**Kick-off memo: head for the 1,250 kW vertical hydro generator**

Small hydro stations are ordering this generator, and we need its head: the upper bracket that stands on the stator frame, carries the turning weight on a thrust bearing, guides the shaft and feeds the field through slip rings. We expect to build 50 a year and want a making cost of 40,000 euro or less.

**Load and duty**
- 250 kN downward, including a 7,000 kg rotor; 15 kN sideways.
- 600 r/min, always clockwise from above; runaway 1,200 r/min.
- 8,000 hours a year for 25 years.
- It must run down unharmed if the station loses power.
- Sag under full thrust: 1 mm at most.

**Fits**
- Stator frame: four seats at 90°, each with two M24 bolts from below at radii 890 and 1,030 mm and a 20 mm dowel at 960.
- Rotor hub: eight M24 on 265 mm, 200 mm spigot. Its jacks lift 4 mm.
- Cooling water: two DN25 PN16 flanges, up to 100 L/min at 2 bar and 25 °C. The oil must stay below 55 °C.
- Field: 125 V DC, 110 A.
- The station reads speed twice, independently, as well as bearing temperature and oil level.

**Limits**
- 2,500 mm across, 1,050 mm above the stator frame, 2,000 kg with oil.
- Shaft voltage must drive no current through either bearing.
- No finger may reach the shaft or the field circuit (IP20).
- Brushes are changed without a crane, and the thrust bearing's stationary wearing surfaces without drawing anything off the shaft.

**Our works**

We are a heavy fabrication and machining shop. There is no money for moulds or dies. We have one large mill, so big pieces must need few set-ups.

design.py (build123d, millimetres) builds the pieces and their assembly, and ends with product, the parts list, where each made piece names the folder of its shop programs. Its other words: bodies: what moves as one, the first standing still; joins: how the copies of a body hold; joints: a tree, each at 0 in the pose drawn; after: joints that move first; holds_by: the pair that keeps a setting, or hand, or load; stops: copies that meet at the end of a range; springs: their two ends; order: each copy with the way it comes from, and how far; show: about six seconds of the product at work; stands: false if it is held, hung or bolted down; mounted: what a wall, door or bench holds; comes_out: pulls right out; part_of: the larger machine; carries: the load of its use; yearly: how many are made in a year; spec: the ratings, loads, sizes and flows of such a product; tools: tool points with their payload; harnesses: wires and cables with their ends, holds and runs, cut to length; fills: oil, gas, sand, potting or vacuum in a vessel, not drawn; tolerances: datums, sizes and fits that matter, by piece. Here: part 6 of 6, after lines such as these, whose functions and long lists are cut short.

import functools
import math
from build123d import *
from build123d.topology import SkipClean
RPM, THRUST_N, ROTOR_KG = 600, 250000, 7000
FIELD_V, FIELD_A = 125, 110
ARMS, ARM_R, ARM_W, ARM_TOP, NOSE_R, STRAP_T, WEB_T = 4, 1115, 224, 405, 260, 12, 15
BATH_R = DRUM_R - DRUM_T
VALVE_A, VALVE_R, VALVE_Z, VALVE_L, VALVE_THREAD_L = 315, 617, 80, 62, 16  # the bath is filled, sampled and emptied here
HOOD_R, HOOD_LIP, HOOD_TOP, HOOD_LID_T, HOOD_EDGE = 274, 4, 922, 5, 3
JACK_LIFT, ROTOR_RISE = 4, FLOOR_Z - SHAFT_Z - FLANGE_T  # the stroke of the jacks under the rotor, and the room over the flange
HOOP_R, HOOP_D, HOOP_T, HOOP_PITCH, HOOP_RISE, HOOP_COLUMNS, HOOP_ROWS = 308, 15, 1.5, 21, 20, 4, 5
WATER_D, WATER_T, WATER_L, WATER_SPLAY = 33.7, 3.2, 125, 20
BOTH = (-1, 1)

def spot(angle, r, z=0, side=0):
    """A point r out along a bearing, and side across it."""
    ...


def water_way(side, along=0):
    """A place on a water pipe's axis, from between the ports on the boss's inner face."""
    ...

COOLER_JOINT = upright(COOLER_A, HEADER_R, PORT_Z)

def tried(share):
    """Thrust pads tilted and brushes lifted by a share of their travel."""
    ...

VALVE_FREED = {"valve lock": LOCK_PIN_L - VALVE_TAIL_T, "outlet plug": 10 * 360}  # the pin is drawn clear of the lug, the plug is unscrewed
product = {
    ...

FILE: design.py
    "show": [{"move": {"shaft.slide": JACK_LIFT, **VALVE_FREED}, "seconds": 0.5}, {"move": {**tried(1), "oil valve": 90, "oil level": 8}, "seconds": 0.5},
             {"move": {**tried(0), "oil valve": 0}, "seconds": 0.5}, {"move": {"shaft.slide": 0, **dict.fromkeys(VALVE_FREED, 0)}, "seconds": 0.5},
             {"move": {"shaft.turn": -360}, "seconds": 1.5}, {"move": {"shaft.turn": -1440}, "seconds": 2.5, "steady": True}],
    "spec": {
        "size": [2 * ARM_R, 2 * ARM_R, HOOD_TOP],
        "grams": 1780000,  # an estimate, with oil
        # The ratings are the field circuit's, which is direct current; the stator below gives 1,250 kW at 6,300 V, 50 Hz
        "volts": FIELD_V, "amps": FIELD_A, "watts": FIELD_V * FIELD_A, "hz": 0, "ka": 1, "bil_kv": 4, "watts_lost": 11800, "cooling": "ONWF", "ip": "IP20", "rpm": RPM,
        "mates": [["Terminal rail-1", "DIN rail"], ["Terminal-1", "DIN foot"], ["Link bolt-3", "stud M10"], ["Lug bolt-1", "stud M10"], ["Earth bolt-1", "stud M10"],
                  ["Gland-1", "gland M12"], ["Field gland-1", "gland M20"], ["Valve body-1", "G3/4"],
                  ["Water flange-1", "PCD 85"], ["Shaft-1", "PCD 265"], ["Sole-1", "M24"]],
        "swap": {"pull": [1, 0, 0], "grip": "Brush-1", "release": "latch", "live": False, "tools": True},
        "loads": [{"in": "Outer hoop-1", "bar": 5}],
        "flows": [{"of": "water", "bar": 2, "bore": HOOP_D - 2 * HOOP_T,
                   **{end: tuple((COOLER_JOINT * water_way(side, WATER_L - 10)).position) for end, side in zip(("in", "out"), BOTH)}},
                  {"of": "oil", "bar": 0.5, "bore": 19, "in": spot(VALVE_A, VALVE_R + VALVE_L / 2 - 5, VALVE_Z), "out": spot(VALVE_A, BATH_R + 5, VALVE_Z),
                   "open": {**VALVE_FREED, "oil valve": 90}, "shut": {**VALVE_FREED, "oil valve": 0}}],
    },
}
